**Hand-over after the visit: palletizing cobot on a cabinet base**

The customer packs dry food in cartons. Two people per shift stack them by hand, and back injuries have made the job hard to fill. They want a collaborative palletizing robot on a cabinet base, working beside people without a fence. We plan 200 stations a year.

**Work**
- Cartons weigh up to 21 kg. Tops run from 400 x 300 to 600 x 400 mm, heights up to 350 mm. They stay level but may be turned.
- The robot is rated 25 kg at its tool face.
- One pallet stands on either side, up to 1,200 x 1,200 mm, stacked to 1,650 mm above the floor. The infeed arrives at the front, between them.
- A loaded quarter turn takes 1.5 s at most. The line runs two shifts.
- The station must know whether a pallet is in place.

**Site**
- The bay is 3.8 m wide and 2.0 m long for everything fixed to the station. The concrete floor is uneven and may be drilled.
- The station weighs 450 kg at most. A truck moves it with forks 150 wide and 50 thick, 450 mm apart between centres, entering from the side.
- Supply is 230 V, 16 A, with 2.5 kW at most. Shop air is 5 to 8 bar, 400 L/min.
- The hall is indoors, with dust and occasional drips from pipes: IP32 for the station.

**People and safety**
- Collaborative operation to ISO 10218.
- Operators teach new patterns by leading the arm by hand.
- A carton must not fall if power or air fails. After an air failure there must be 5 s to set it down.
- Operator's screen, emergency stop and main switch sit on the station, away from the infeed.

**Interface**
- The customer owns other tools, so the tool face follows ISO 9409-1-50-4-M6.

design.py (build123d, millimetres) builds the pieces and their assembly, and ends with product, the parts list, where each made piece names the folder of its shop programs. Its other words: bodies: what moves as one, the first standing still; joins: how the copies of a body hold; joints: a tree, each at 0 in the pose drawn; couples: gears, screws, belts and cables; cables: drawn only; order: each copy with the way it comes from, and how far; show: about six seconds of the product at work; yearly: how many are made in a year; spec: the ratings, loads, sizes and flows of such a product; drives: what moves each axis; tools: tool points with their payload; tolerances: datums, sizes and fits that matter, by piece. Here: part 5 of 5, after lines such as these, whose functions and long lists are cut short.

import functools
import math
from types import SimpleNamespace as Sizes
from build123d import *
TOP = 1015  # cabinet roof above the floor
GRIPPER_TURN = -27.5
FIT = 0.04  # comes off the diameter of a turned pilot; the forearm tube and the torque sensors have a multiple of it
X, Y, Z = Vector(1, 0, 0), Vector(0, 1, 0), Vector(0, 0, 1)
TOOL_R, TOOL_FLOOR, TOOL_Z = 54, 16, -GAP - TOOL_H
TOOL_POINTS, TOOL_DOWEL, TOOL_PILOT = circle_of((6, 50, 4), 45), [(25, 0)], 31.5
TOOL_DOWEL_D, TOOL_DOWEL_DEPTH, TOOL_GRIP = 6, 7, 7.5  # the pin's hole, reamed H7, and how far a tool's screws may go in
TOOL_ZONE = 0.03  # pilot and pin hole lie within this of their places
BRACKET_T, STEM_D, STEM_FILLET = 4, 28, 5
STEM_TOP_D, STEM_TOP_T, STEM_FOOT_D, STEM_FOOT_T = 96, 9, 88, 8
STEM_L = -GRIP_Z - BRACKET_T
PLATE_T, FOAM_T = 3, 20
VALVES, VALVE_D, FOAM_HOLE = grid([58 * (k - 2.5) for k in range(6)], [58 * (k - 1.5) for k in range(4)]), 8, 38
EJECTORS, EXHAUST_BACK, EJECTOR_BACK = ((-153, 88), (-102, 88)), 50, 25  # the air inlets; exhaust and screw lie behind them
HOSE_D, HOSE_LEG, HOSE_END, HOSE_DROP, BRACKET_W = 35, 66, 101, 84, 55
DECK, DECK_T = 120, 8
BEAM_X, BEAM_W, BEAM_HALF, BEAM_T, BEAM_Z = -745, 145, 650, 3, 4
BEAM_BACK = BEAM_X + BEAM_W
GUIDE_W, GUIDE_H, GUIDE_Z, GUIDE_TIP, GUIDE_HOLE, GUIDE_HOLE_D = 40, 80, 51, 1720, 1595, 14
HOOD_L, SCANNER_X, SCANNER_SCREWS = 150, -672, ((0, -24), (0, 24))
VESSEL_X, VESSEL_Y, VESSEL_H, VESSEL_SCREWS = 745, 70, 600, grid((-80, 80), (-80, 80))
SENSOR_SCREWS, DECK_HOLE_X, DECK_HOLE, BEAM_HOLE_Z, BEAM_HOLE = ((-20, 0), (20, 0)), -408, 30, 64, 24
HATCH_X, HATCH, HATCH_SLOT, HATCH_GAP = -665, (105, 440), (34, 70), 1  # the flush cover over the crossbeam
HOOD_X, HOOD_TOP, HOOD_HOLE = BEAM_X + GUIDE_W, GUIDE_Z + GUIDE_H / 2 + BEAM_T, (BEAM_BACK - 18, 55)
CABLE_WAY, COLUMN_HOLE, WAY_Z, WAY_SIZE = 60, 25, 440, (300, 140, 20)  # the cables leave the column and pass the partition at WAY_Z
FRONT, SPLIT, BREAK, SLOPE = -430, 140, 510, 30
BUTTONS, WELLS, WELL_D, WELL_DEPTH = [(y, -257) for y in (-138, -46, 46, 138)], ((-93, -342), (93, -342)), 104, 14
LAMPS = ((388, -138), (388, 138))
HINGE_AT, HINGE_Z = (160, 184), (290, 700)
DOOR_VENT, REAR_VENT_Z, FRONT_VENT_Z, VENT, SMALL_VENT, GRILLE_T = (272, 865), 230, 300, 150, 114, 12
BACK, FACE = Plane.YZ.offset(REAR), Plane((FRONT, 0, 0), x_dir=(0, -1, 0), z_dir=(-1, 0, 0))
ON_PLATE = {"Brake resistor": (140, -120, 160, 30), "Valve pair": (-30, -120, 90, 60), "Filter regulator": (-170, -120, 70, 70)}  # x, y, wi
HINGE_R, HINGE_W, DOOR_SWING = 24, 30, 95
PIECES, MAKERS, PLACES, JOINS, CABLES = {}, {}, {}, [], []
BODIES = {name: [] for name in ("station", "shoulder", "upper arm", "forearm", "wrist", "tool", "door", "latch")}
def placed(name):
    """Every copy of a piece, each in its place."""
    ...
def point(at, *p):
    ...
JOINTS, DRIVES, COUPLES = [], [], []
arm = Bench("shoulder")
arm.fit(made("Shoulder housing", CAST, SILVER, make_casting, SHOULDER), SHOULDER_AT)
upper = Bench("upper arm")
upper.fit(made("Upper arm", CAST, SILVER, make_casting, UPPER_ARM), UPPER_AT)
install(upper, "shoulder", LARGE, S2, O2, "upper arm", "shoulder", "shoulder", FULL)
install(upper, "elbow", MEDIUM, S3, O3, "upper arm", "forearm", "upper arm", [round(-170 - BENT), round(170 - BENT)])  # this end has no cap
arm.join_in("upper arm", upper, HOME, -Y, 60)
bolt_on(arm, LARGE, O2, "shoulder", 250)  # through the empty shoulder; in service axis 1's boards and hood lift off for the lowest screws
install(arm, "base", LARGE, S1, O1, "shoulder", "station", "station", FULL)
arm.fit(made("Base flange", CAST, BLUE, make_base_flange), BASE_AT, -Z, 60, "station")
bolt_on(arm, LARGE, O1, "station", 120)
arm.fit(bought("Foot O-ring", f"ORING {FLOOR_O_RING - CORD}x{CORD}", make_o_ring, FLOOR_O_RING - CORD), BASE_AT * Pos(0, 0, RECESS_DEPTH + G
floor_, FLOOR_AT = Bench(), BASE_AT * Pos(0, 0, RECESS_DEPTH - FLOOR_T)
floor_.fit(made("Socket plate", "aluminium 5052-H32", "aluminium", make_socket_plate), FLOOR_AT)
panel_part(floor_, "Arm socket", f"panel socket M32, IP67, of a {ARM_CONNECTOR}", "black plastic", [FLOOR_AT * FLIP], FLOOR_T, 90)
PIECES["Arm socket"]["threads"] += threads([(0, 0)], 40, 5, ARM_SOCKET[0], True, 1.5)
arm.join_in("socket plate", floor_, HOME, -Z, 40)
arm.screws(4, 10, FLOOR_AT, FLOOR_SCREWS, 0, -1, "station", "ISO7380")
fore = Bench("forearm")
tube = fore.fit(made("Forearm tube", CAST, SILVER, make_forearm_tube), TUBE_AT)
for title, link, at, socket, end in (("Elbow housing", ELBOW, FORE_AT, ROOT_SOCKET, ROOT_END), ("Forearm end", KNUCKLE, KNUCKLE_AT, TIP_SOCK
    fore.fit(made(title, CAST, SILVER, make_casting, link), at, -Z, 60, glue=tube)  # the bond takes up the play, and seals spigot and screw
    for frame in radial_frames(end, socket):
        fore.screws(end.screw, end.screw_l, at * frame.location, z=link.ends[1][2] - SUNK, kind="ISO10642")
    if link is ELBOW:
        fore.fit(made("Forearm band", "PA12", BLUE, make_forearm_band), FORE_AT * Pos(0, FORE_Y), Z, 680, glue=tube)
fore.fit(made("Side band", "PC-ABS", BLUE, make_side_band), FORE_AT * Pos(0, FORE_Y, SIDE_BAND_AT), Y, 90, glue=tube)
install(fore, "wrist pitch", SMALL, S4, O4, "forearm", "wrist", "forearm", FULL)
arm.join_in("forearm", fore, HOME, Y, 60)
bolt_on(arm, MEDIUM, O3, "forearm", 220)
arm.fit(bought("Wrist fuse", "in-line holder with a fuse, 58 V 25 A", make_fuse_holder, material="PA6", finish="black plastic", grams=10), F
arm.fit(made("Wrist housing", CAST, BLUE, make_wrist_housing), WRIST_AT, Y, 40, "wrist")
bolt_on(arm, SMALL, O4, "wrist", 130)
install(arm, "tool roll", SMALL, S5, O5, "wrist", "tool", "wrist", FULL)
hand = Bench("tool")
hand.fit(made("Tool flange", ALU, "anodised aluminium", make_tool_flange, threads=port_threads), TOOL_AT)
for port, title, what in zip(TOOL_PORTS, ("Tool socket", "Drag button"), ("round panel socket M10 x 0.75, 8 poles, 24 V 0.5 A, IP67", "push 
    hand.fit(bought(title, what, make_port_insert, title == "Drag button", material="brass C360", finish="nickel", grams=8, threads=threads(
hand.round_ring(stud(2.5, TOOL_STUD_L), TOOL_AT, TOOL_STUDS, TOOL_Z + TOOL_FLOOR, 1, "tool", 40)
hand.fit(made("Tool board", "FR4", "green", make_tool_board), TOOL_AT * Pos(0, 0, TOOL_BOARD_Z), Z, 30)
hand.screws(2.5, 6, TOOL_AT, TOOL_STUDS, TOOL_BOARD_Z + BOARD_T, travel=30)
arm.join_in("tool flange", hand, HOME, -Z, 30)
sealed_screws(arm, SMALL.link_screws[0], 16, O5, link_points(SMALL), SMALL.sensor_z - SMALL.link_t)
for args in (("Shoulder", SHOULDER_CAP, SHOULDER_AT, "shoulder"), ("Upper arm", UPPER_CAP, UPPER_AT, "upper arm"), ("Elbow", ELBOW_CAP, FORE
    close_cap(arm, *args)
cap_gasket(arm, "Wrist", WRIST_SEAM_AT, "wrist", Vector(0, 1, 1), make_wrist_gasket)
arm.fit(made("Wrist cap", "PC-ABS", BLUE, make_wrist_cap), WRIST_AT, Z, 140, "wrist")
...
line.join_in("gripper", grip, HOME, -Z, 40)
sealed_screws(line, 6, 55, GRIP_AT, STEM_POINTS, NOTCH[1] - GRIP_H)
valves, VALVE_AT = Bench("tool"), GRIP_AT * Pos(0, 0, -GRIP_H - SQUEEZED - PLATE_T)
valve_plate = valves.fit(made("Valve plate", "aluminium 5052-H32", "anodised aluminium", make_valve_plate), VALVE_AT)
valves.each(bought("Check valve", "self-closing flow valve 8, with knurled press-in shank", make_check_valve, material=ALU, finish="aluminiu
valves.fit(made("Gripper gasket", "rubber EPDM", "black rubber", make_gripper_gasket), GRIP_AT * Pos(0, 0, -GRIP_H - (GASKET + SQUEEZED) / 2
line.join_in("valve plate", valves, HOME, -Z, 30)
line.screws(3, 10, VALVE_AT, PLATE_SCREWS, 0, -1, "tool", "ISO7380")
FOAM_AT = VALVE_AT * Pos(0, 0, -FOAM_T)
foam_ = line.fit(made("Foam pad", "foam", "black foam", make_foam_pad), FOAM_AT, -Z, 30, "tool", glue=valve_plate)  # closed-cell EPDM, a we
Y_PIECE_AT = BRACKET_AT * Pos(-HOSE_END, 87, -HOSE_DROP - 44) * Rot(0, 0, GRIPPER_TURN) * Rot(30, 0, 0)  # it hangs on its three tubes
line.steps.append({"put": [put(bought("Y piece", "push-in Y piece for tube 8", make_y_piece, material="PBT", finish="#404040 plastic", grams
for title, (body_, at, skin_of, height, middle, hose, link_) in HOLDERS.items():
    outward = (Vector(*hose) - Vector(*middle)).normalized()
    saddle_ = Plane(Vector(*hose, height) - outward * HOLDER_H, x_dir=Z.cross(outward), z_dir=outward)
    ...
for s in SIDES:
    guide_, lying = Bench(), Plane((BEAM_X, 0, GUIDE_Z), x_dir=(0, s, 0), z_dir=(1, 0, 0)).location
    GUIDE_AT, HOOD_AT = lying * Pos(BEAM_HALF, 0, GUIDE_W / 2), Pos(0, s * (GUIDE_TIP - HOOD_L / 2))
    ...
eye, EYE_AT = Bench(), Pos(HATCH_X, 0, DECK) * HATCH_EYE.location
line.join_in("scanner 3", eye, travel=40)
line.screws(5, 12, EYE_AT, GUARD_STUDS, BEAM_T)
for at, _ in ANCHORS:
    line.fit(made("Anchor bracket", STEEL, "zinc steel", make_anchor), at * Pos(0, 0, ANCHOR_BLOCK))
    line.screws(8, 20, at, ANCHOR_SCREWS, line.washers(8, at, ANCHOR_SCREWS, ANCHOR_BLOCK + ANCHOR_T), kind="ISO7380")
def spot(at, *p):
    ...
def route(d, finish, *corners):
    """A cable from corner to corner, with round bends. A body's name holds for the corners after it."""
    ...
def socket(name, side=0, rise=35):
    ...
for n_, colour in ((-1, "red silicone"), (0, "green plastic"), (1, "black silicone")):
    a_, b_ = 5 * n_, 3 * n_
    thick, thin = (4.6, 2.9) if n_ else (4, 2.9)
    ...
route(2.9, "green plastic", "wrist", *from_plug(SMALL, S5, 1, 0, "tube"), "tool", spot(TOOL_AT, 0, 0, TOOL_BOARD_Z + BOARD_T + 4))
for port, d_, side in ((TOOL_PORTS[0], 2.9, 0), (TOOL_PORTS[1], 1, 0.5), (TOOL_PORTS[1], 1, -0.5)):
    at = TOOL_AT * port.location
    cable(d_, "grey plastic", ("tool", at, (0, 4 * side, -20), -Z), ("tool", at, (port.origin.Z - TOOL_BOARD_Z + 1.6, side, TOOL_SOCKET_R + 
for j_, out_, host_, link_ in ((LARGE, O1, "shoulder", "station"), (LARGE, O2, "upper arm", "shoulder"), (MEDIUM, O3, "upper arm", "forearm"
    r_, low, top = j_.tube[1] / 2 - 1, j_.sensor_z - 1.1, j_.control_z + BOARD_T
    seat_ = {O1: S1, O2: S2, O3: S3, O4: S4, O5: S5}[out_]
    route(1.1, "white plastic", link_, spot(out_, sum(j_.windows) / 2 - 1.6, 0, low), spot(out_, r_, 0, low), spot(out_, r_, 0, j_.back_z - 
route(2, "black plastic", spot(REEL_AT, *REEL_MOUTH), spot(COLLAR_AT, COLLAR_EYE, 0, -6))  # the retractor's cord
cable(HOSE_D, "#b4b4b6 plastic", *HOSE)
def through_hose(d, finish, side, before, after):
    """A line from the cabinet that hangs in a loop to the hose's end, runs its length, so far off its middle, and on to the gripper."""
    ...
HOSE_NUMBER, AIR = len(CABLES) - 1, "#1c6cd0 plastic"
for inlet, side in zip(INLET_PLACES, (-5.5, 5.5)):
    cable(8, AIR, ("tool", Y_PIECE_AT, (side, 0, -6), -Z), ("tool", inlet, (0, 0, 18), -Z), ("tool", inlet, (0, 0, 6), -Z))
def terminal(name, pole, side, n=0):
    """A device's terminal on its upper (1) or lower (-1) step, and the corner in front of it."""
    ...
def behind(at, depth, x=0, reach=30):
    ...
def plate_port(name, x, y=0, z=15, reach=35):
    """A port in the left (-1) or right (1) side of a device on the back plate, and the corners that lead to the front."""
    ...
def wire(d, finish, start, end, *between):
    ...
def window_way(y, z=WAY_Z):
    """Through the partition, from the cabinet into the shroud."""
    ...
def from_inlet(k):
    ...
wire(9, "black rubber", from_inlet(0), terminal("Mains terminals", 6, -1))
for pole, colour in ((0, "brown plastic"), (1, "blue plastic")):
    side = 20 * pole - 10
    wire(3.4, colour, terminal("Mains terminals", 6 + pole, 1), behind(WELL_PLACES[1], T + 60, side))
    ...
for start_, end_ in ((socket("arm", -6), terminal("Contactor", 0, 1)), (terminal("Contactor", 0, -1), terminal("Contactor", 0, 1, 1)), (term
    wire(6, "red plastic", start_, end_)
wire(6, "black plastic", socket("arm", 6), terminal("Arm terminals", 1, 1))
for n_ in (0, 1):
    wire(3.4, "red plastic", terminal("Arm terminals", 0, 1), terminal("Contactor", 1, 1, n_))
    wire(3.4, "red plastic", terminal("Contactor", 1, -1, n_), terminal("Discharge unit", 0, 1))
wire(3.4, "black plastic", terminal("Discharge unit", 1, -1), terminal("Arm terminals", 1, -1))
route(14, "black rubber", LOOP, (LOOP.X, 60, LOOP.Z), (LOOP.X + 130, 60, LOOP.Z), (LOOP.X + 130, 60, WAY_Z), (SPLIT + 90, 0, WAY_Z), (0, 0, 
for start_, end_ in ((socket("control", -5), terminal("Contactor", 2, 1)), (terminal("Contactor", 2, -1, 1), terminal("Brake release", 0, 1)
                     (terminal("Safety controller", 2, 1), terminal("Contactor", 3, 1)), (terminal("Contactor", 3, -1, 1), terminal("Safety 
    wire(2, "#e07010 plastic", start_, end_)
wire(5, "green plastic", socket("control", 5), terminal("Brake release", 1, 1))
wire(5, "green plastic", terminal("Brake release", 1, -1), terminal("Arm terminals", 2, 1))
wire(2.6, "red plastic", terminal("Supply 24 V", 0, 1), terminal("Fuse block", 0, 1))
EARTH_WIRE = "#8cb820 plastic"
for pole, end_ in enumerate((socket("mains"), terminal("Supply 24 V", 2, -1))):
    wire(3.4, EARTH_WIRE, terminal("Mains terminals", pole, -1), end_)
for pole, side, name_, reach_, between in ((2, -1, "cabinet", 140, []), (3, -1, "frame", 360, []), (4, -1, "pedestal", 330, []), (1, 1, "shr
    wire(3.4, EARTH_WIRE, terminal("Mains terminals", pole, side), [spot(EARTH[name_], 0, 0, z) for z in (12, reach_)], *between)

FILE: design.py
route(3.4, EARTH_WIRE, *terminal("Mains terminals", 0, 1), (190, 60, 560), "door", *[spot(EARTH["door"], 0, 0, z) for z in (60, 12)])
SIGNAL = "#808488 plastic"
wire(5, SIGNAL, terminal("Safety controller", 3, -1), socket("safety"))
wire(4, SIGNAL, terminal("Safety controller", 6, 1), terminal("Logic controller", 10, 1))
wire(5, "green plastic", terminal("Logic controller", 0, -1), socket("bus"))
wire(5, "green plastic", terminal("Logic controller", 11, 1), behind(SCREEN_PLACE, 40, 30))
for pole, end_ in ((21, socket("logic")), (20, terminal("Safety controller", 5, -1)), (19, terminal("Logic controller", 3, -1)), (18, terminal("Brake release", 3, -1))):
    wire(4, SIGNAL, terminal("Signal terminals", pole, 1), end_)
wire(4, SIGNAL, terminal("Brake release", 3, 1), behind(SCREEN_PLACE, 40))
wire(4, SIGNAL, terminal("Brake release", 4, 1), terminal("Safety controller", 7, -1))
BUTTON_LEADS = (  # brake release, start, pause, reset
    (("Brake release", 2, 1), ("Brake release", 2, -1)), (("Logic controller", 1, 1), ("Signal terminals", 2, 1)),
    (("Logic controller", 2, 1), ("Signal terminals", 3, 1)), (("Safety controller", 3, 1), ("Safety controller", 7, 1)))
for (x_, y_), ends_ in zip(BUTTONS, BUTTON_LEADS):
    for side, end_ in zip((4, -4), ends_):
        wire(2, SIGNAL, behind(CONSOLE_AT * Pos(x_, y_), 30, side, 20), terminal(*end_), (700, side - 10 + y_ / 8, 850))
for pole, (x_, y_) in enumerate(LAMPS):
    wire(4, SIGNAL, behind(Pos(x_, y_, TOP), 16), terminal("Logic controller", 6 + pole, 1))
wire(3, SIGNAL, behind(BACK.location * Pos(0, REAR_VENT_Z), 36), terminal("Signal terminals", 0, -1), (795, -40, 500))
# The third scanner's cable goes down through the hatch's slot
wire(4, "#e8c020 plastic", [(HATCH_X + 20, 67, DECK + 16), (HATCH_X + 10, 0, DECK + 16), (HATCH_X + 10, 0, BEAM_HOLE_Z + 8)], terminal("Safety controller", 4, -1),
     *[(DECK_HOLE_X - 9, y, z) for y, z in ((2, BEAM_HOLE_Z + 8), (2, WAY_Z - 40), (-87, WAY_Z + 20))], *window_way(-87, WAY_Z + 20)[::-1])
for pole, x_ in enumerate((-20, 20)):
    a_, b_, _, depth_ = ON_PLATE["Valve pair"]
    wire(3, SIGNAL, [spot(ON_RAILS, a_ + x_, b_ + 30, z) for z in (depth_, 125)], terminal("Logic controller", 6 + pole, -1))
a_, b_, _, depth_ = ON_PLATE["Filter regulator"]
wire(3, SIGNAL, [spot(ON_RAILS, a_, b_, z) for z in (depth_, 125)], terminal("Safety controller", 6, -1))


def under_deck(n, z):
    """From the cabinet through the shroud and the deck."""
    y = 5 * n - 12
    return [*window_way(y - 105, WAY_Z + 10), (DECK_HOLE_X, y - 105, WAY_Z + 10), (DECK_HOLE_X + (n % 2) * 6 - 3, 0.7 * y, WAY_Z - 50), (DECK_HOLE_X + (n % 2) * 6 - 3, 0.7 * y, z)]


for n_, s in enumerate(SIDES):
    wire(4, SIGNAL, terminal("Logic controller", 8 + n_, -1), [spot(COVERS[n_], 0, BEAM_T + y, 28) for y in (32, 150)], *under_deck(5 * (1 - n_), 28))
    wire(4, SIGNAL, terminal("Logic controller", 10 + n_, -1), [spot(BEAM_SENSORS[n_], 0, y, 20) for y in (32, 60)], *under_deck(4 - 3 * n_, BEAM_HOLE_Z - 4), (BEAM_BACK - 67, 4 * s, BEAM_HOLE_Z - 4))
    x_, y_ = HOOD_HOLE[0], s * (GUIDE_TIP - HOOD_L / 2) + HOOD_HOLE[1]
    wire(4, "#e8c020 plastic", terminal("Safety controller", 4 + n_, 1), [(x, y, HOOD_TOP + 16) for x, y in ((SCANNER_X + 33, y_ - 35), (x_, y_ - 35), (x_, y_))], *under_deck(3 - n_, BEAM_HOLE_Z + 3), (BEAM_X + 30, 3 * s, BEAM_HOLE_Z + 3),
         (BEAM_X + 30, s * (GUIDE_HOLE - 200), BEAM_HOLE_Z), (BEAM_X + 14, s * (GUIDE_HOLE - 60), GUIDE_Z), (BEAM_X + 14, s * GUIDE_HOLE, GUIDE_Z), (x_ - 20, s * GUIDE_HOLE, GUIDE_Z), (x_, y_, GUIDE_Z))

# Air: inlet, filter and regulator, vessel, valves, hose, ejectors
wire(8, AIR, from_inlet(1), plate_port("Filter regulator", -1, z=35), (260, -60, WAY_Z + 40))
for port, side in ((plate_port("Filter regulator", 1, z=35, reach=28), -8), (plate_port("Valve pair", 1, 20, reach=28), 8)):
    wire(8, AIR, port, [spot(VESSEL_AT, 0, side, VESSEL_H + up) for up in (-15, 36)], spot(VESSEL_AT, -130, side, VESSEL_H + 36))
through_hose(8, AIR, -3, [*plate_port("Valve pair", 1, -20, reach=28), (260, -80, WAY_Z + 60), (SPLIT + 50, -136, WAY_Z + 50)],
             [(BRACKET_AT, (-3 - HOSE_END, 0, -HOSE_DROP - 10), -Z), (BRACKET_AT, (-6 - HOSE_END, 32, -HOSE_DROP - 30), Y), (Y_PIECE_AT, (0, 0, 16), -Z), (Y_PIECE_AT, (0, 0, 6), -Z)])
through_hose(3, "black plastic", 5, [*terminal("Logic controller", 5, -1), (SPLIT + 50, -98, WAY_Z + 55), (SPLIT - 60, -98, WAY_Z + 55)],
             [(BRACKET_AT, (5 - HOSE_END, 0, -HOSE_DROP - 16), -Z), (SWITCH_PLACE, (0, 50, 14), -Y), (SWITCH_PLACE, (0, 25, 10), -Y)])

JOINTS += [
    {"name": "door", "type": "hinge", "on": "station", "moves": "door", "at": [*HINGE_AT, HINGE_Z[0]], "axis": [0, 0, 1], "range": [0, DOOR_SWING], "after": {"latch": 90}, "holds_by": [tongue_, door_stop]},
    {"name": "latch", "type": "hinge", "on": "door", "moves": "latch", "at": point(LATCH_PLACE, 0, 0, 0), "axis": [0, 1, 0], "holds_by": "hand"}]  # a quarter turn between detents inside the latch

product = {
    "name": "Five-axis collaborative palletizer, 25 kg",
    "yearly": 200,

    "pieces": PIECES,
    "bodies": BODIES,
    "joins": JOINS,
    "joints": JOINTS,
    "couples": COUPLES,
    # Stretched level under full load, weight asks 880 N m of axis 2, 454 of axis 3 and 105 of axis 4; with the tool plumb, as in work, 775, 349 and none.
    # "rated" and "peak" are the motor's torques through its gear, or the gear's limits for a cycle's mean and for starting and stopping where they are less.
    # The size 50 gear of axis 2 lives 10,000 h at 688 N m and 2,000 rpm; a cycle is half loaded and half empty, and its mean lies under both.
    # At full speed each motor's back EMF is 42 V. Axis 2's peak brings the stretched arm to full speed in 0.8 s, and stops it in as much going down.
    "drives": DRIVES,
    "tools": [{"on": foam_, "at": point(FOAM_AT, 0, 0, 0), "payload_kg": 21}],
    # Supply rails
    #   230 V, 16 A: inlet, mains terminals, isolator, breaker; from there to the 24 V supply and the robot controller.
    #   48 V drive rail, 45 A and 90 A for 2 s: from the robot controller's store on 10 mm2 through both contactors to the arm terminals, then over
    #     the arm's socket through every joint's output tube, plug to plug, on 6 mm2 to a 25 A fuse in the elbow and 2.5 mm2 beyond.
    #     Axes 2 and 3 lifting the full load at full speed take 70 A for under a second; the controller keeps the sum under 90 A and the wrist's share under 25.
    #     At 54 V the shunt takes 4.3 kW; both axes stopping at their peaks give back 3.8.
    #   48 V control rail, 3 A: from the robot controller through both contactors and the brake release, then beside the fieldbus to every control board.
    #   24 V, 10 A: from its supply over a 6 A fuse and the signal terminals to screen, logic and safety controllers, fan, lamps, sensors, scanners, valves and contactor coils.
    # In each joint the power board's three half bridges drive the motor over its plug and three red leads: 10 mm2 for 60 A (88 peak) in axes 1 and 2,
    #   6 mm2 for 34 A (56) in axis 3, 1.5 mm2 for 13 A (27) in axes 4 and 5. The gate drivers make their 12 V from the drive rail.
    #   Capacitors on the power board take the bridges' ripple current, and an amplifier at each shunt gives the control board that phase's current, in both senses.
    #   The bridges' heat, 15 W while axis 2 holds the full load, goes over gap pad and cooling hood into the motor housing at about 2 K/W.
    #   The control board makes 24 V and 5 V from the control rail, lifts the brake (black lead) and reads both encoders (grey), the winding's thermistor (blue) and, over a divider, the torque sensor (white).
    #   Both rings are absolute, so a drive knows its rotor's angle at power-up, and takes the load before its brake lifts.
    #   Control rail and fieldbus end on the tool board, which gives the tool's socket 24 V, two inputs and two outputs, and reads the drag button.
    # The stop button goes on two channels to the safety controller: it has the drives brake, then opens both contactors (stop category 1). Either one
    #   cuts the arm off the store, lays 1 ohm across what is left on its side, and cuts the control rail: bridges and gate drivers are dead, and the brakes fall in.
    #   A short from the control rail to the drive rail cannot bridge them, since both are cut. It starts again on the reset button, if both mirror contacts have closed.
    #   The robot controller empties its store into the shunt before the contactors close, and then raises the rail softly, which spares them the capacitors' inrush.
    # The scanners' warning fields slow the arm, and their protective fields stop it. These fields close round the wedge at the infeed that the scanners' backs shade,
    #   so whoever stands there has crossed one. The stop is latched: the arm stays still when the fields are free, and after power-up, until the reset button
    #   at the console, outside the fields and with a view of the infeed, has been pressed and let go, and then the start button.
    #   The third scanner, on the hatch, watches that wedge, and the reset doesn't take while anyone stands in it.
    # To free a person, the axis is picked on the screen and the console's first button held; both work from the brake release's battery if the mains is off.
    #   With the contactors open it then feeds the control rail alone, never a gate driver. That joint's control board lifts its brake in pulses, which keeps
    #   the axis under 5 degrees a second, and the discharge resistor damps it through the bridge's diodes. The cabinet stays locked.
    # Start and pause buttons, pallet sensors and vacuum switch are inputs of the logic controller; lamps and valves are its outputs.
    # Air: suction stays on without power, and if a tube bursts the ejectors' non-return valves shut the chamber. If the shop's air fails, the pressure switch
    #   has the carton set down within the 9 s that the vessel lasts. Only the powered vent valve on the gripper frees a carton, once the valve pair has emptied the line.
    # Earth runs from the mains terminals to controller, supply, cabinet, door, shroud, frame and pedestal; the arm has its earth through the pedestal.
    # Mains lead, bus and signal cables have several cores each, and leads through a joint are cut 20 longer for its twist
    "cables": CABLES,
    "tolerances": {  # the tool face and the stem's head: pilot and pin go in together
        "Tool flange": {"datums": [[0, TOOL_PILOT / 2 + 3, TOOL_Z], [0, TOOL_PILOT / 2, TOOL_Z + 3]],
                        "features": [{"at": [x, y, TOOL_Z + 3], "d": d, "size": "H7", "position": TOOL_ZONE} for (x, y), d in (((0, 0), TOOL_PILOT), (TOOL_DOWEL[0], TOOL_DOWEL_D))]},
        "Stem": {"features": [{"at": [0, (TOOL_PILOT - FIT) / 2, STEM_L + BRACKET_T], "position": TOOL_ZONE},
                              {"at": [*TOOL_DOWEL[0], STEM_L - STEM_TOP_T / 2], "size": "H7", "position": TOOL_ZONE}]}},
    "order": line.steps,
    "show": [
        {"move": {"shoulder": 22, "elbow": 8, "wrist pitch": -30}, "seconds": 1},
        {"move": {"shoulder": 0, "elbow": 0, "wrist pitch": 0}, "seconds": 0.8},
        {"move": {"base": -90, "shoulder": -8, "elbow": -20, "wrist pitch": 28, "tool roll": -GRIPPER_TURN}, "seconds": 1.4},
        {"move": {"shoulder": 48, "elbow": -10, "wrist pitch": -38}, "seconds": 1.2},
        {"move": {"shoulder": 0, "elbow": 0, "wrist pitch": 0}, "seconds": 1},
        {"move": {"base": 0, "shoulder": 22, "elbow": 8, "wrist pitch": -30, "tool roll": -180}, "seconds": 1.4},
        {"move": {"base": 75, "shoulder": -8, "elbow": -20, "wrist pitch": 28, "tool roll": 180}, "seconds": 2.4},
        {"move": {"shoulder": 48, "elbow": -10, "wrist pitch": -38}, "seconds": 1.2}],
    "spec": {"grams": 380000, "volts": 230, "watts": 2500, "ip": 32, "size": [None, 2 * GUIDE_TIP, None],
             "mates": [["Tool flange-1", "PCD 50"]],
             "flows": [{"of": "air", "bar": 0.6, "in": point(FOAM_AT, *VALVES[0], FOAM_T - 2), "out": point(INLET_PLACES[0], 0, -EXHAUST_BACK, -1.5), "bore": 1.5}]},
}

if __name__ == "__main__":
    assembly = Compound(children=[
        *placed("Shoulder housing"),  # Shoulder housing
        *placed("Upper arm"),  # Upper arm
        *placed("Large rotor bearing outer ring"),  # Large rotor bearing outer ring
        *placed("Large rotor bearing inner ring"),  # Large rotor bearing inner ring
        *placed("Large tail bearing outer ring"),  # Large tail bearing outer ring
        *placed("Large tail bearing inner ring"),  # Large tail bearing inner ring
        *placed("Large output bearing outer ring"),  # Large output bearing outer ring
        *placed("Large output bearing inner ring"),  # Large output bearing inner ring
        *placed("Large motor housing"),  # Large motor housing
        *placed("Large stator"),  # Large stator
        *placed("Large rotor shaft"),  # Large rotor shaft
        *placed("Large rotor"),  # Large rotor
        *placed("Large bearing cover"),  # Large bearing cover
        *placed("Large shaft seal"),  # Large shaft seal
        *placed("Screw M3x8"),  # Screw M3x8
        *placed("Large wave washer"),  # Large wave washer
        *placed("Large rear flange"),  # Large rear flange
        *placed("Large cable bush"),  # Large cable bush
        *placed("Large thermistor bush"),  # Large thermistor bush
        *placed("Screw M3x12"),  # Screw M3x12
        *placed("Large brake"),  # Large brake
        *placed("Large brake disc"),  # Large brake disc
        *placed("Screw M4x20"),  # Screw M4x20
        *placed("Large motor plug"),  # Large motor plug
        *placed("Screw M2.5x6"),  # Screw M2.5x6
        *placed("Large wave generator"),  # Large wave generator
        *placed("Screw M3x10"),  # Screw M3x10
        *placed("Large output hub"),  # Large output hub
        *placed("Large inner retainer"),  # Large inner retainer
        *placed("Screw M4x10"),  # Screw M4x10
        *placed("Large output tube"),  # Large output tube
        *placed("Large cup shim"),  # Large cup shim
        *placed("Large flexspline"),  # Large flexspline
        *placed("Screw M14x30"),  # Screw M14x30
        *placed("Large gear housing"),  # Large gear housing
        *placed("Dowel 4x32"),  # Dowel 4x32
        *placed("Large circular spline"),  # Large circular spline
        *placed("Large outer retainer"),  # Large outer retainer
        *placed("Screw M8x45"),  # Screw M8x45
        *placed("Large tail seal"),  # Large tail seal
        *placed("Large sensor shim"),  # Large sensor shim
        *placed("Large torque sensor"),  # Large torque sensor
        *placed("Screw M8x25"),  # Screw M8x25
        *placed("Large gauge bridge"),  # Large gauge bridge
        *placed("Dowel 5x12"),  # Dowel 5x12
        *placed("Large O-ring"),  # Large O-ring
        *placed("Large rotor ring"),  # Large rotor ring
        *placed("Set screw M2.5x4"),  # Set screw M2.5x4
        *placed("Large encoder reader"),  # Large encoder reader
        *placed("Large output ring"),  # Large output ring
        *placed("Stud M3x12"),  # Stud M3x12
        *placed("Large control board"),  # Large control board
        *placed("Link header"),  # Link header
        *placed("Stud M3x6"),  # Stud M3x6
        *placed("Large cooling hood"),  # Large cooling hood
        *placed("Large gap pad"),  # Large gap pad
        *placed("Spacer M3"),  # Spacer M3
        *placed("Large power board"),  # Large power board
        *placed("Large bus plug"),  # Large bus plug
        *placed("Large motor socket"),  # Large motor socket
        *placed("Large link socket"),  # Large link socket
        *placed("Large cable tie"),  # Large cable tie
        *placed("Screw M6x35"),  # Screw M6x35
        *placed("Large output seal"),  # Large output seal
        *placed("Medium output bearing outer ring"),  # Medium output bearing outer ring
        *placed("Medium output bearing inner ring"),  # Medium output bearing inner ring
        *placed("Medium motor housing"),  # Medium motor housing
        *placed("Medium stator"),  # Medium stator
        *placed("Medium rotor shaft"),  # Medium rotor shaft
        *placed("Medium rotor"),  # Medium rotor
        *placed("Medium rear flange"),  # Medium rear flange
        *placed("Medium cable bush"),  # Medium cable bush
        *placed("Medium brake"),  # Medium brake
        *placed("Medium brake disc"),  # Medium brake disc
        *placed("Medium wave generator"),  # Medium wave generator
        *placed("Medium output hub"),  # Medium output hub
        *placed("Medium inner retainer"),  # Medium inner retainer
        *placed("Medium output tube"),  # Medium output tube
        *placed("Medium cup shim"),  # Medium cup shim
        *placed("Medium flexspline"),  # Medium flexspline
        *placed("Screw M10x20"),  # Screw M10x20
        *placed("Medium gear housing"),  # Medium gear housing
        *placed("Medium circular spline"),  # Medium circular spline
        *placed("Medium outer retainer"),  # Medium outer retainer
        *placed("Screw M6x40"),  # Screw M6x40
        *placed("Medium sensor shim"),  # Medium sensor shim
        *placed("Medium torque sensor"),  # Medium torque sensor
        *placed("Screw M6x25"),  # Screw M6x25
        *placed("Medium gauge bridge"),  # Medium gauge bridge
        *placed("Medium O-ring"),  # Medium O-ring
        *placed("Medium cooling hood"),  # Medium cooling hood
        *placed("Screw M5x35"),  # Screw M5x35
        *placed("Medium output seal"),  # Medium output seal
        *placed("Washer M8"),  # Washer M8
        *placed("Screw M8x30"),  # Screw M8x30
        *placed("Base flange"),  # Base flange
        *placed("Foot O-ring"),  # Foot O-ring
        *placed("Socket plate"),  # Socket plate
        *placed("Arm socket"),  # Arm socket
        *placed("Panel nut M32"),  # Panel nut M32
        *placed("Button screw M4x10"),  # Button screw M4x10
        *placed("Forearm tube"),  # Forearm tube
        *placed("Elbow housing"),  # Elbow housing
        *placed("Countersunk screw M6x16"),  # Countersunk screw M6x16
        *placed("Forearm band"),  # Forearm band
        *placed("Forearm end"),  # Forearm end
        *placed("Countersunk screw M5x16"),  # Countersunk screw M5x16
        *placed("Side band"),  # Side band
        *placed("Small rotor bearing outer ring"),  # Small rotor bearing outer ring
        *placed("Small rotor bearing inner ring"),  # Small rotor bearing inner ring
        *placed("Small tail bearing outer ring"),  # Small tail bearing outer ring
        *placed("Small tail bearing inner ring"),  # Small tail bearing inner ring
        *placed("Small output bearing outer ring"),  # Small output bearing outer ring
        *placed("Small output bearing inner ring"),  # Small output bearing inner ring
        *placed("Small motor housing"),  # Small motor housing
        *placed("Small stator"),  # Small stator
        *placed("Small rotor shaft"),  # Small rotor shaft
        *placed("Small rotor"),  # Small rotor
        *placed("Small bearing cover"),  # Small bearing cover
        *placed("Small shaft seal"),  # Small shaft seal
        *placed("Small wave washer"),  # Small wave washer
        *placed("Small rear flange"),  # Small rear flange
        *placed("Small cable bush"),  # Small cable bush
        *placed("Small thermistor bush"),  # Small thermistor bush
        *placed("Screw M2.5x8"),  # Screw M2.5x8
        *placed("Small brake"),  # Small brake
        *placed("Small brake disc"),  # Small brake disc
        *placed("Screw M2.5x16"),  # Screw M2.5x16
        *placed("Small motor plug"),  # Small motor plug
        *placed("Small wave generator"),  # Small wave generator
        *placed("Screw M2.5x10"),  # Screw M2.5x10
        *placed("Small output hub"),  # Small output hub
        *placed("Small inner retainer"),  # Small inner retainer
        *placed("Small output tube"),  # Small output tube
        *placed("Small cup shim"),  # Small cup shim
        *placed("Small flexspline"),  # Small flexspline
        *placed("Screw M6x16"),  # Screw M6x16
        *placed("Small gear housing"),  # Small gear housing
        *placed("Dowel 3x20"),  # Dowel 3x20
        *placed("Small circular spline"),  # Small circular spline
        *placed("Small outer retainer"),  # Small outer retainer
        *placed("Screw M4x25"),  # Screw M4x25
        *placed("Small tail seal"),  # Small tail seal
        *placed("Small sensor shim"),  # Small sensor shim
        *placed("Small torque sensor"),  # Small torque sensor
        *placed("Screw M4x16"),  # Screw M4x16
        *placed("Small gauge bridge"),  # Small gauge bridge
        *placed("Dowel 4x10"),  # Dowel 4x10
        *placed("Small O-ring"),  # Small O-ring
        *placed("Small rotor ring"),  # Small rotor ring
        *placed("Small encoder reader"),  # Small encoder reader
        *placed("Small output ring"),  # Small output ring
        *placed("Stud M2.5x12"),  # Stud M2.5x12
        *placed("Small control board"),  # Small control board
        *placed("Stud M2.5x5"),  # Stud M2.5x5
        *placed("Small cooling hood"),  # Small cooling hood
        *placed("Small gap pad"),  # Small gap pad
        *placed("Spacer M2.5"),  # Spacer M2.5
        *placed("Small power board"),  # Small power board
        *placed("Small bus plug"),  # Small bus plug
        *placed("Small motor socket"),  # Small motor socket
        *placed("Small link socket"),  # Small link socket
        *placed("Small cable tie"),  # Small cable tie
        *placed("Screw M3x20"),  # Screw M3x20
        *placed("Small output seal"),  # Small output seal
        *placed("Washer M6"),  # Washer M6
        *placed("Wrist fuse"),  # Wrist fuse
        *placed("Wrist housing"),  # Wrist housing
        *placed("Washer M4"),  # Washer M4
        *placed("Tool flange"),  # Tool flange
        *placed("Tool socket"),  # Tool socket
        *placed("Drag button"),  # Drag button
        *placed("Tool board"),  # Tool board
        *placed("Sealing washer M4"),  # Sealing washer M4
        *placed("Shoulder gasket"),  # Shoulder gasket
        *placed("Shoulder cap"),  # Shoulder cap
        *placed("Cap sleeve"),  # Cap sleeve
        *placed("Upper arm gasket"),  # Upper arm gasket
        *placed("Upper arm cap"),  # Upper arm cap
        *placed("Elbow gasket"),  # Elbow gasket
        *placed("Elbow cap"),  # Elbow cap
        *placed("Forearm gasket"),  # Forearm gasket
        *placed("Forearm cap"),  # Forearm cap
        *placed("Wrist gasket"),  # Wrist gasket
        *placed("Wrist cap"),  # Wrist cap
        *placed("Deck"),  # Deck
        *placed("Front fork channel"),  # Front fork channel
        *placed("Rear fork channel"),  # Rear fork channel
        *placed("Hatch ledge"),  # Hatch ledge
        *placed("Shroud cleat"),  # Shroud cleat
        *placed("Crossbeam"),  # Crossbeam
        *placed("Sensor post"),  # Sensor post
        *placed("Crossbeam end"),  # Crossbeam end
        *placed("Front rail"),  # Front rail
        *placed("Middle rail"),  # Middle rail
        *placed("Rear rail"),  # Rear rail
        *placed("Side edge bar"),  # Side edge bar
        *placed("Step edge bar"),  # Step edge bar
        *placed("Tail edge bar"),  # Tail edge bar
        *placed("End edge bar"),  # End edge bar
        *placed("Tail beam"),  # Tail beam
        *placed("Tail beam end"),  # Tail beam end
        *placed("Sensor cover"),  # Sensor cover
        *placed("Anchor block"),  # Anchor block
        *placed("Foot boss"),  # Foot boss
        *placed("Clinch nut M6"),  # Clinch nut M6
        *placed("Shelf"),  # Shelf
        *placed("Earth stud"),  # Earth stud
        *placed("Nut M4"),  # Nut M4
        *placed("Grommet 30"),  # Grommet 30
        *placed("Grommet 24"),  # Grommet 24
        *placed("Pallet sensor"),  # Pallet sensor
        *placed("Screw M4x40"),  # Screw M4x40
        *placed("Hatch"),  # Hatch
        *placed("Button screw M4x8"),  # Button screw M4x8
        *placed("Levelling foot"),  # Levelling foot
        *placed("Nut M16"),  # Nut M16
        *placed("Pedestal foot"),  # Pedestal foot
        *placed("Column"),  # Column
        *placed("Gusset"),  # Gusset
        *placed("Pedestal head"),  # Pedestal head
        *placed("Grommet 25"),  # Grommet 25
        *placed("Washer M12"),  # Washer M12
        *placed("Screw M12x35"),  # Screw M12x35
        *placed("Dowel 8x40"),  # Dowel 8x40
        *placed("Air vessel"),  # Air vessel
        *placed("Screw M6x10"),  # Screw M6x10
        *placed("Robot controller"),  # Robot controller
        *placed("Cabinet side"),  # Cabinet side
        *placed("Weld bush"),  # Weld bush
        *placed("Partition"),  # Partition
        *placed("Cabinet back"),  # Cabinet back
        *placed("Door side"),  # Door side
        *placed("Door stop"),  # Door stop
        *placed("Top drip bar"),  # Top drip bar
        *placed("Sloped drip bar"),  # Sloped drip bar
        *placed("Door"),  # Door
        *placed("Door rib"),  # Door rib
        *placed("Hinge lug"),  # Hinge lug
        *placed("Hinge arm"),  # Hinge arm
        *placed("Cabinet roof"),  # Cabinet roof
        *placed("Console"),  # Console
        *placed("Switch well"),  # Switch well
        *placed("Edge trim"),  # Edge trim
        *placed("Screen"),  # Screen
        *placed("Screen glass"),  # Screen glass
        *placed("Push button"),  # Push button
        *placed("Panel nut M22"),  # Panel nut M22
        *placed("Stop plate"),  # Stop plate
        *placed("Stop button"),  # Stop button
        *placed("Stop button contacts"),  # Stop button contacts
        *placed("Isolator"),  # Isolator
        *placed("Isolator contacts"),  # Isolator contacts
        *placed("Signal lamp"),  # Signal lamp
        *placed("Filter fan"),  # Filter fan
        *placed("Button screw M4x6"),  # Button screw M4x6
        *placed("Door grille"),  # Door grille
        *placed("Latch case"),  # Latch case
        *placed("Latch handle"),  # Latch handle
        *placed("Latch tongue"),  # Latch tongue
        *placed("Back plate"),  # Back plate
        *placed("Mounting rail"),  # Mounting rail
        *placed("Breaker"),  # Breaker
        *placed("Contactor"),  # Contactor
        *placed("Supply 24 V"),  # Supply 24 V
        *placed("Safety controller"),  # Safety controller
        *placed("Logic controller"),  # Logic controller
        *placed("Mains terminals"),  # Mains terminals
        *placed("Arm terminals"),  # Arm terminals
        *placed("Discharge unit"),  # Discharge unit
        *placed("Signal terminals"),  # Signal terminals
        *placed("Fuse block"),  # Fuse block
        *placed("Brake release"),  # Brake release
        *placed("Brake resistor"),  # Brake resistor
        *placed("Valve pair"),  # Valve pair
        *placed("Filter regulator"),  # Filter regulator
        *placed("Screw M6x12"),  # Screw M6x12
        *placed("Shroud front"),  # Shroud front
        *placed("Shroud side"),  # Shroud side
        *placed("Shroud lug"),  # Shroud lug
        *placed("Hose retractor"),  # Hose retractor
        *placed("Shroud roof"),  # Shroud roof
        *placed("Box bar"),  # Box bar
        *placed("Hose guide"),  # Hose guide
        *placed("Screw M4x12"),  # Screw M4x12
        *placed("Lock nut M4"),  # Lock nut M4
        *placed("Hose collar"),  # Hose collar
        *placed("Front grille"),  # Front grille
        *placed("Mains inlet"),  # Mains inlet
        *placed("Air inlet"),  # Air inlet
        *placed("Cable box"),  # Cable box
        *placed("Cable box end"),  # Cable box end
        *placed("Blanking cover"),  # Blanking cover
        *placed("Hose bush"),  # Hose bush
        *placed("Panel nut M40"),  # Panel nut M40
        *placed("Button screw M3x10"),  # Button screw M3x10
        *placed("Mounting plate"),  # Mounting plate
        *placed("Arm plug"),  # Arm plug
        *placed("Screw M10x50"),  # Screw M10x50
        *placed("Stem"),  # Stem
        *placed("Dowel 6x16"),  # Dowel 6x16
        *placed("Hose bracket"),  # Hose bracket
        *placed("Hose fitting"),  # Hose fitting
        *placed("Panel nut M25"),  # Panel nut M25
        *placed("Screw M6x20"),  # Screw M6x20
        *placed("Gripper body"),  # Gripper body
        *placed("Ejector gasket"),  # Ejector gasket
        *placed("Ejector"),  # Ejector
        *placed("Button screw M5x12"),  # Button screw M5x12
        *placed("Air fitting"),  # Air fitting
        *placed("Switch gasket"),  # Switch gasket
        *placed("Vacuum switch"),  # Vacuum switch
        *placed("Sealing washer M6"),  # Sealing washer M6
        *placed("Screw M6x55"),  # Screw M6x55
        *placed("Valve plate"),  # Valve plate
        *placed("Check valve"),  # Check valve
        *placed("Gripper gasket"),  # Gripper gasket
        *placed("Foam pad"),  # Foam pad
        *placed("Y piece"),  # Y piece
        *placed("Base band clamp"),  # Base band clamp
        *placed("Hose holder"),  # Hose holder
        *placed("Screw M5x12"),  # Screw M5x12
        *placed("Hose holder lid"),  # Hose holder lid
        *placed("Lower band clamp"),  # Lower band clamp
        *placed("Ribbed holder lid"),  # Ribbed holder lid
        *placed("Upper band clamp"),  # Upper band clamp
        *placed("Elbow band clamp"),  # Elbow band clamp
        *placed("Wrist band clamp"),  # Wrist band clamp
        *placed("Guide"),  # Guide
        *placed("Guide hood"),  # Guide hood
        *placed("Guide hood end"),  # Guide hood end
        *placed("Guide foot boss"),  # Guide foot boss
        *placed("Weld stud"),  # Weld stud
        *placed("Grommet 10"),  # Grommet 10
        *placed("Grommet 14"),  # Grommet 14
        *placed("Tube plug"),  # Tube plug
        *placed("Scanner guard"),  # Scanner guard
        *placed("Scanner"),  # Scanner
        *placed("Nut M5"),  # Nut M5
        *placed("Guide foot"),  # Guide foot
        *placed("Nut M10"),  # Nut M10
        *placed("Splice bar"),  # Splice bar
        *placed("Screw M10x35"),  # Screw M10x35
        *placed("Anchor bracket"),  # Anchor bracket
        *placed("Button screw M8x20"),  # Button screw M8x20
    ])
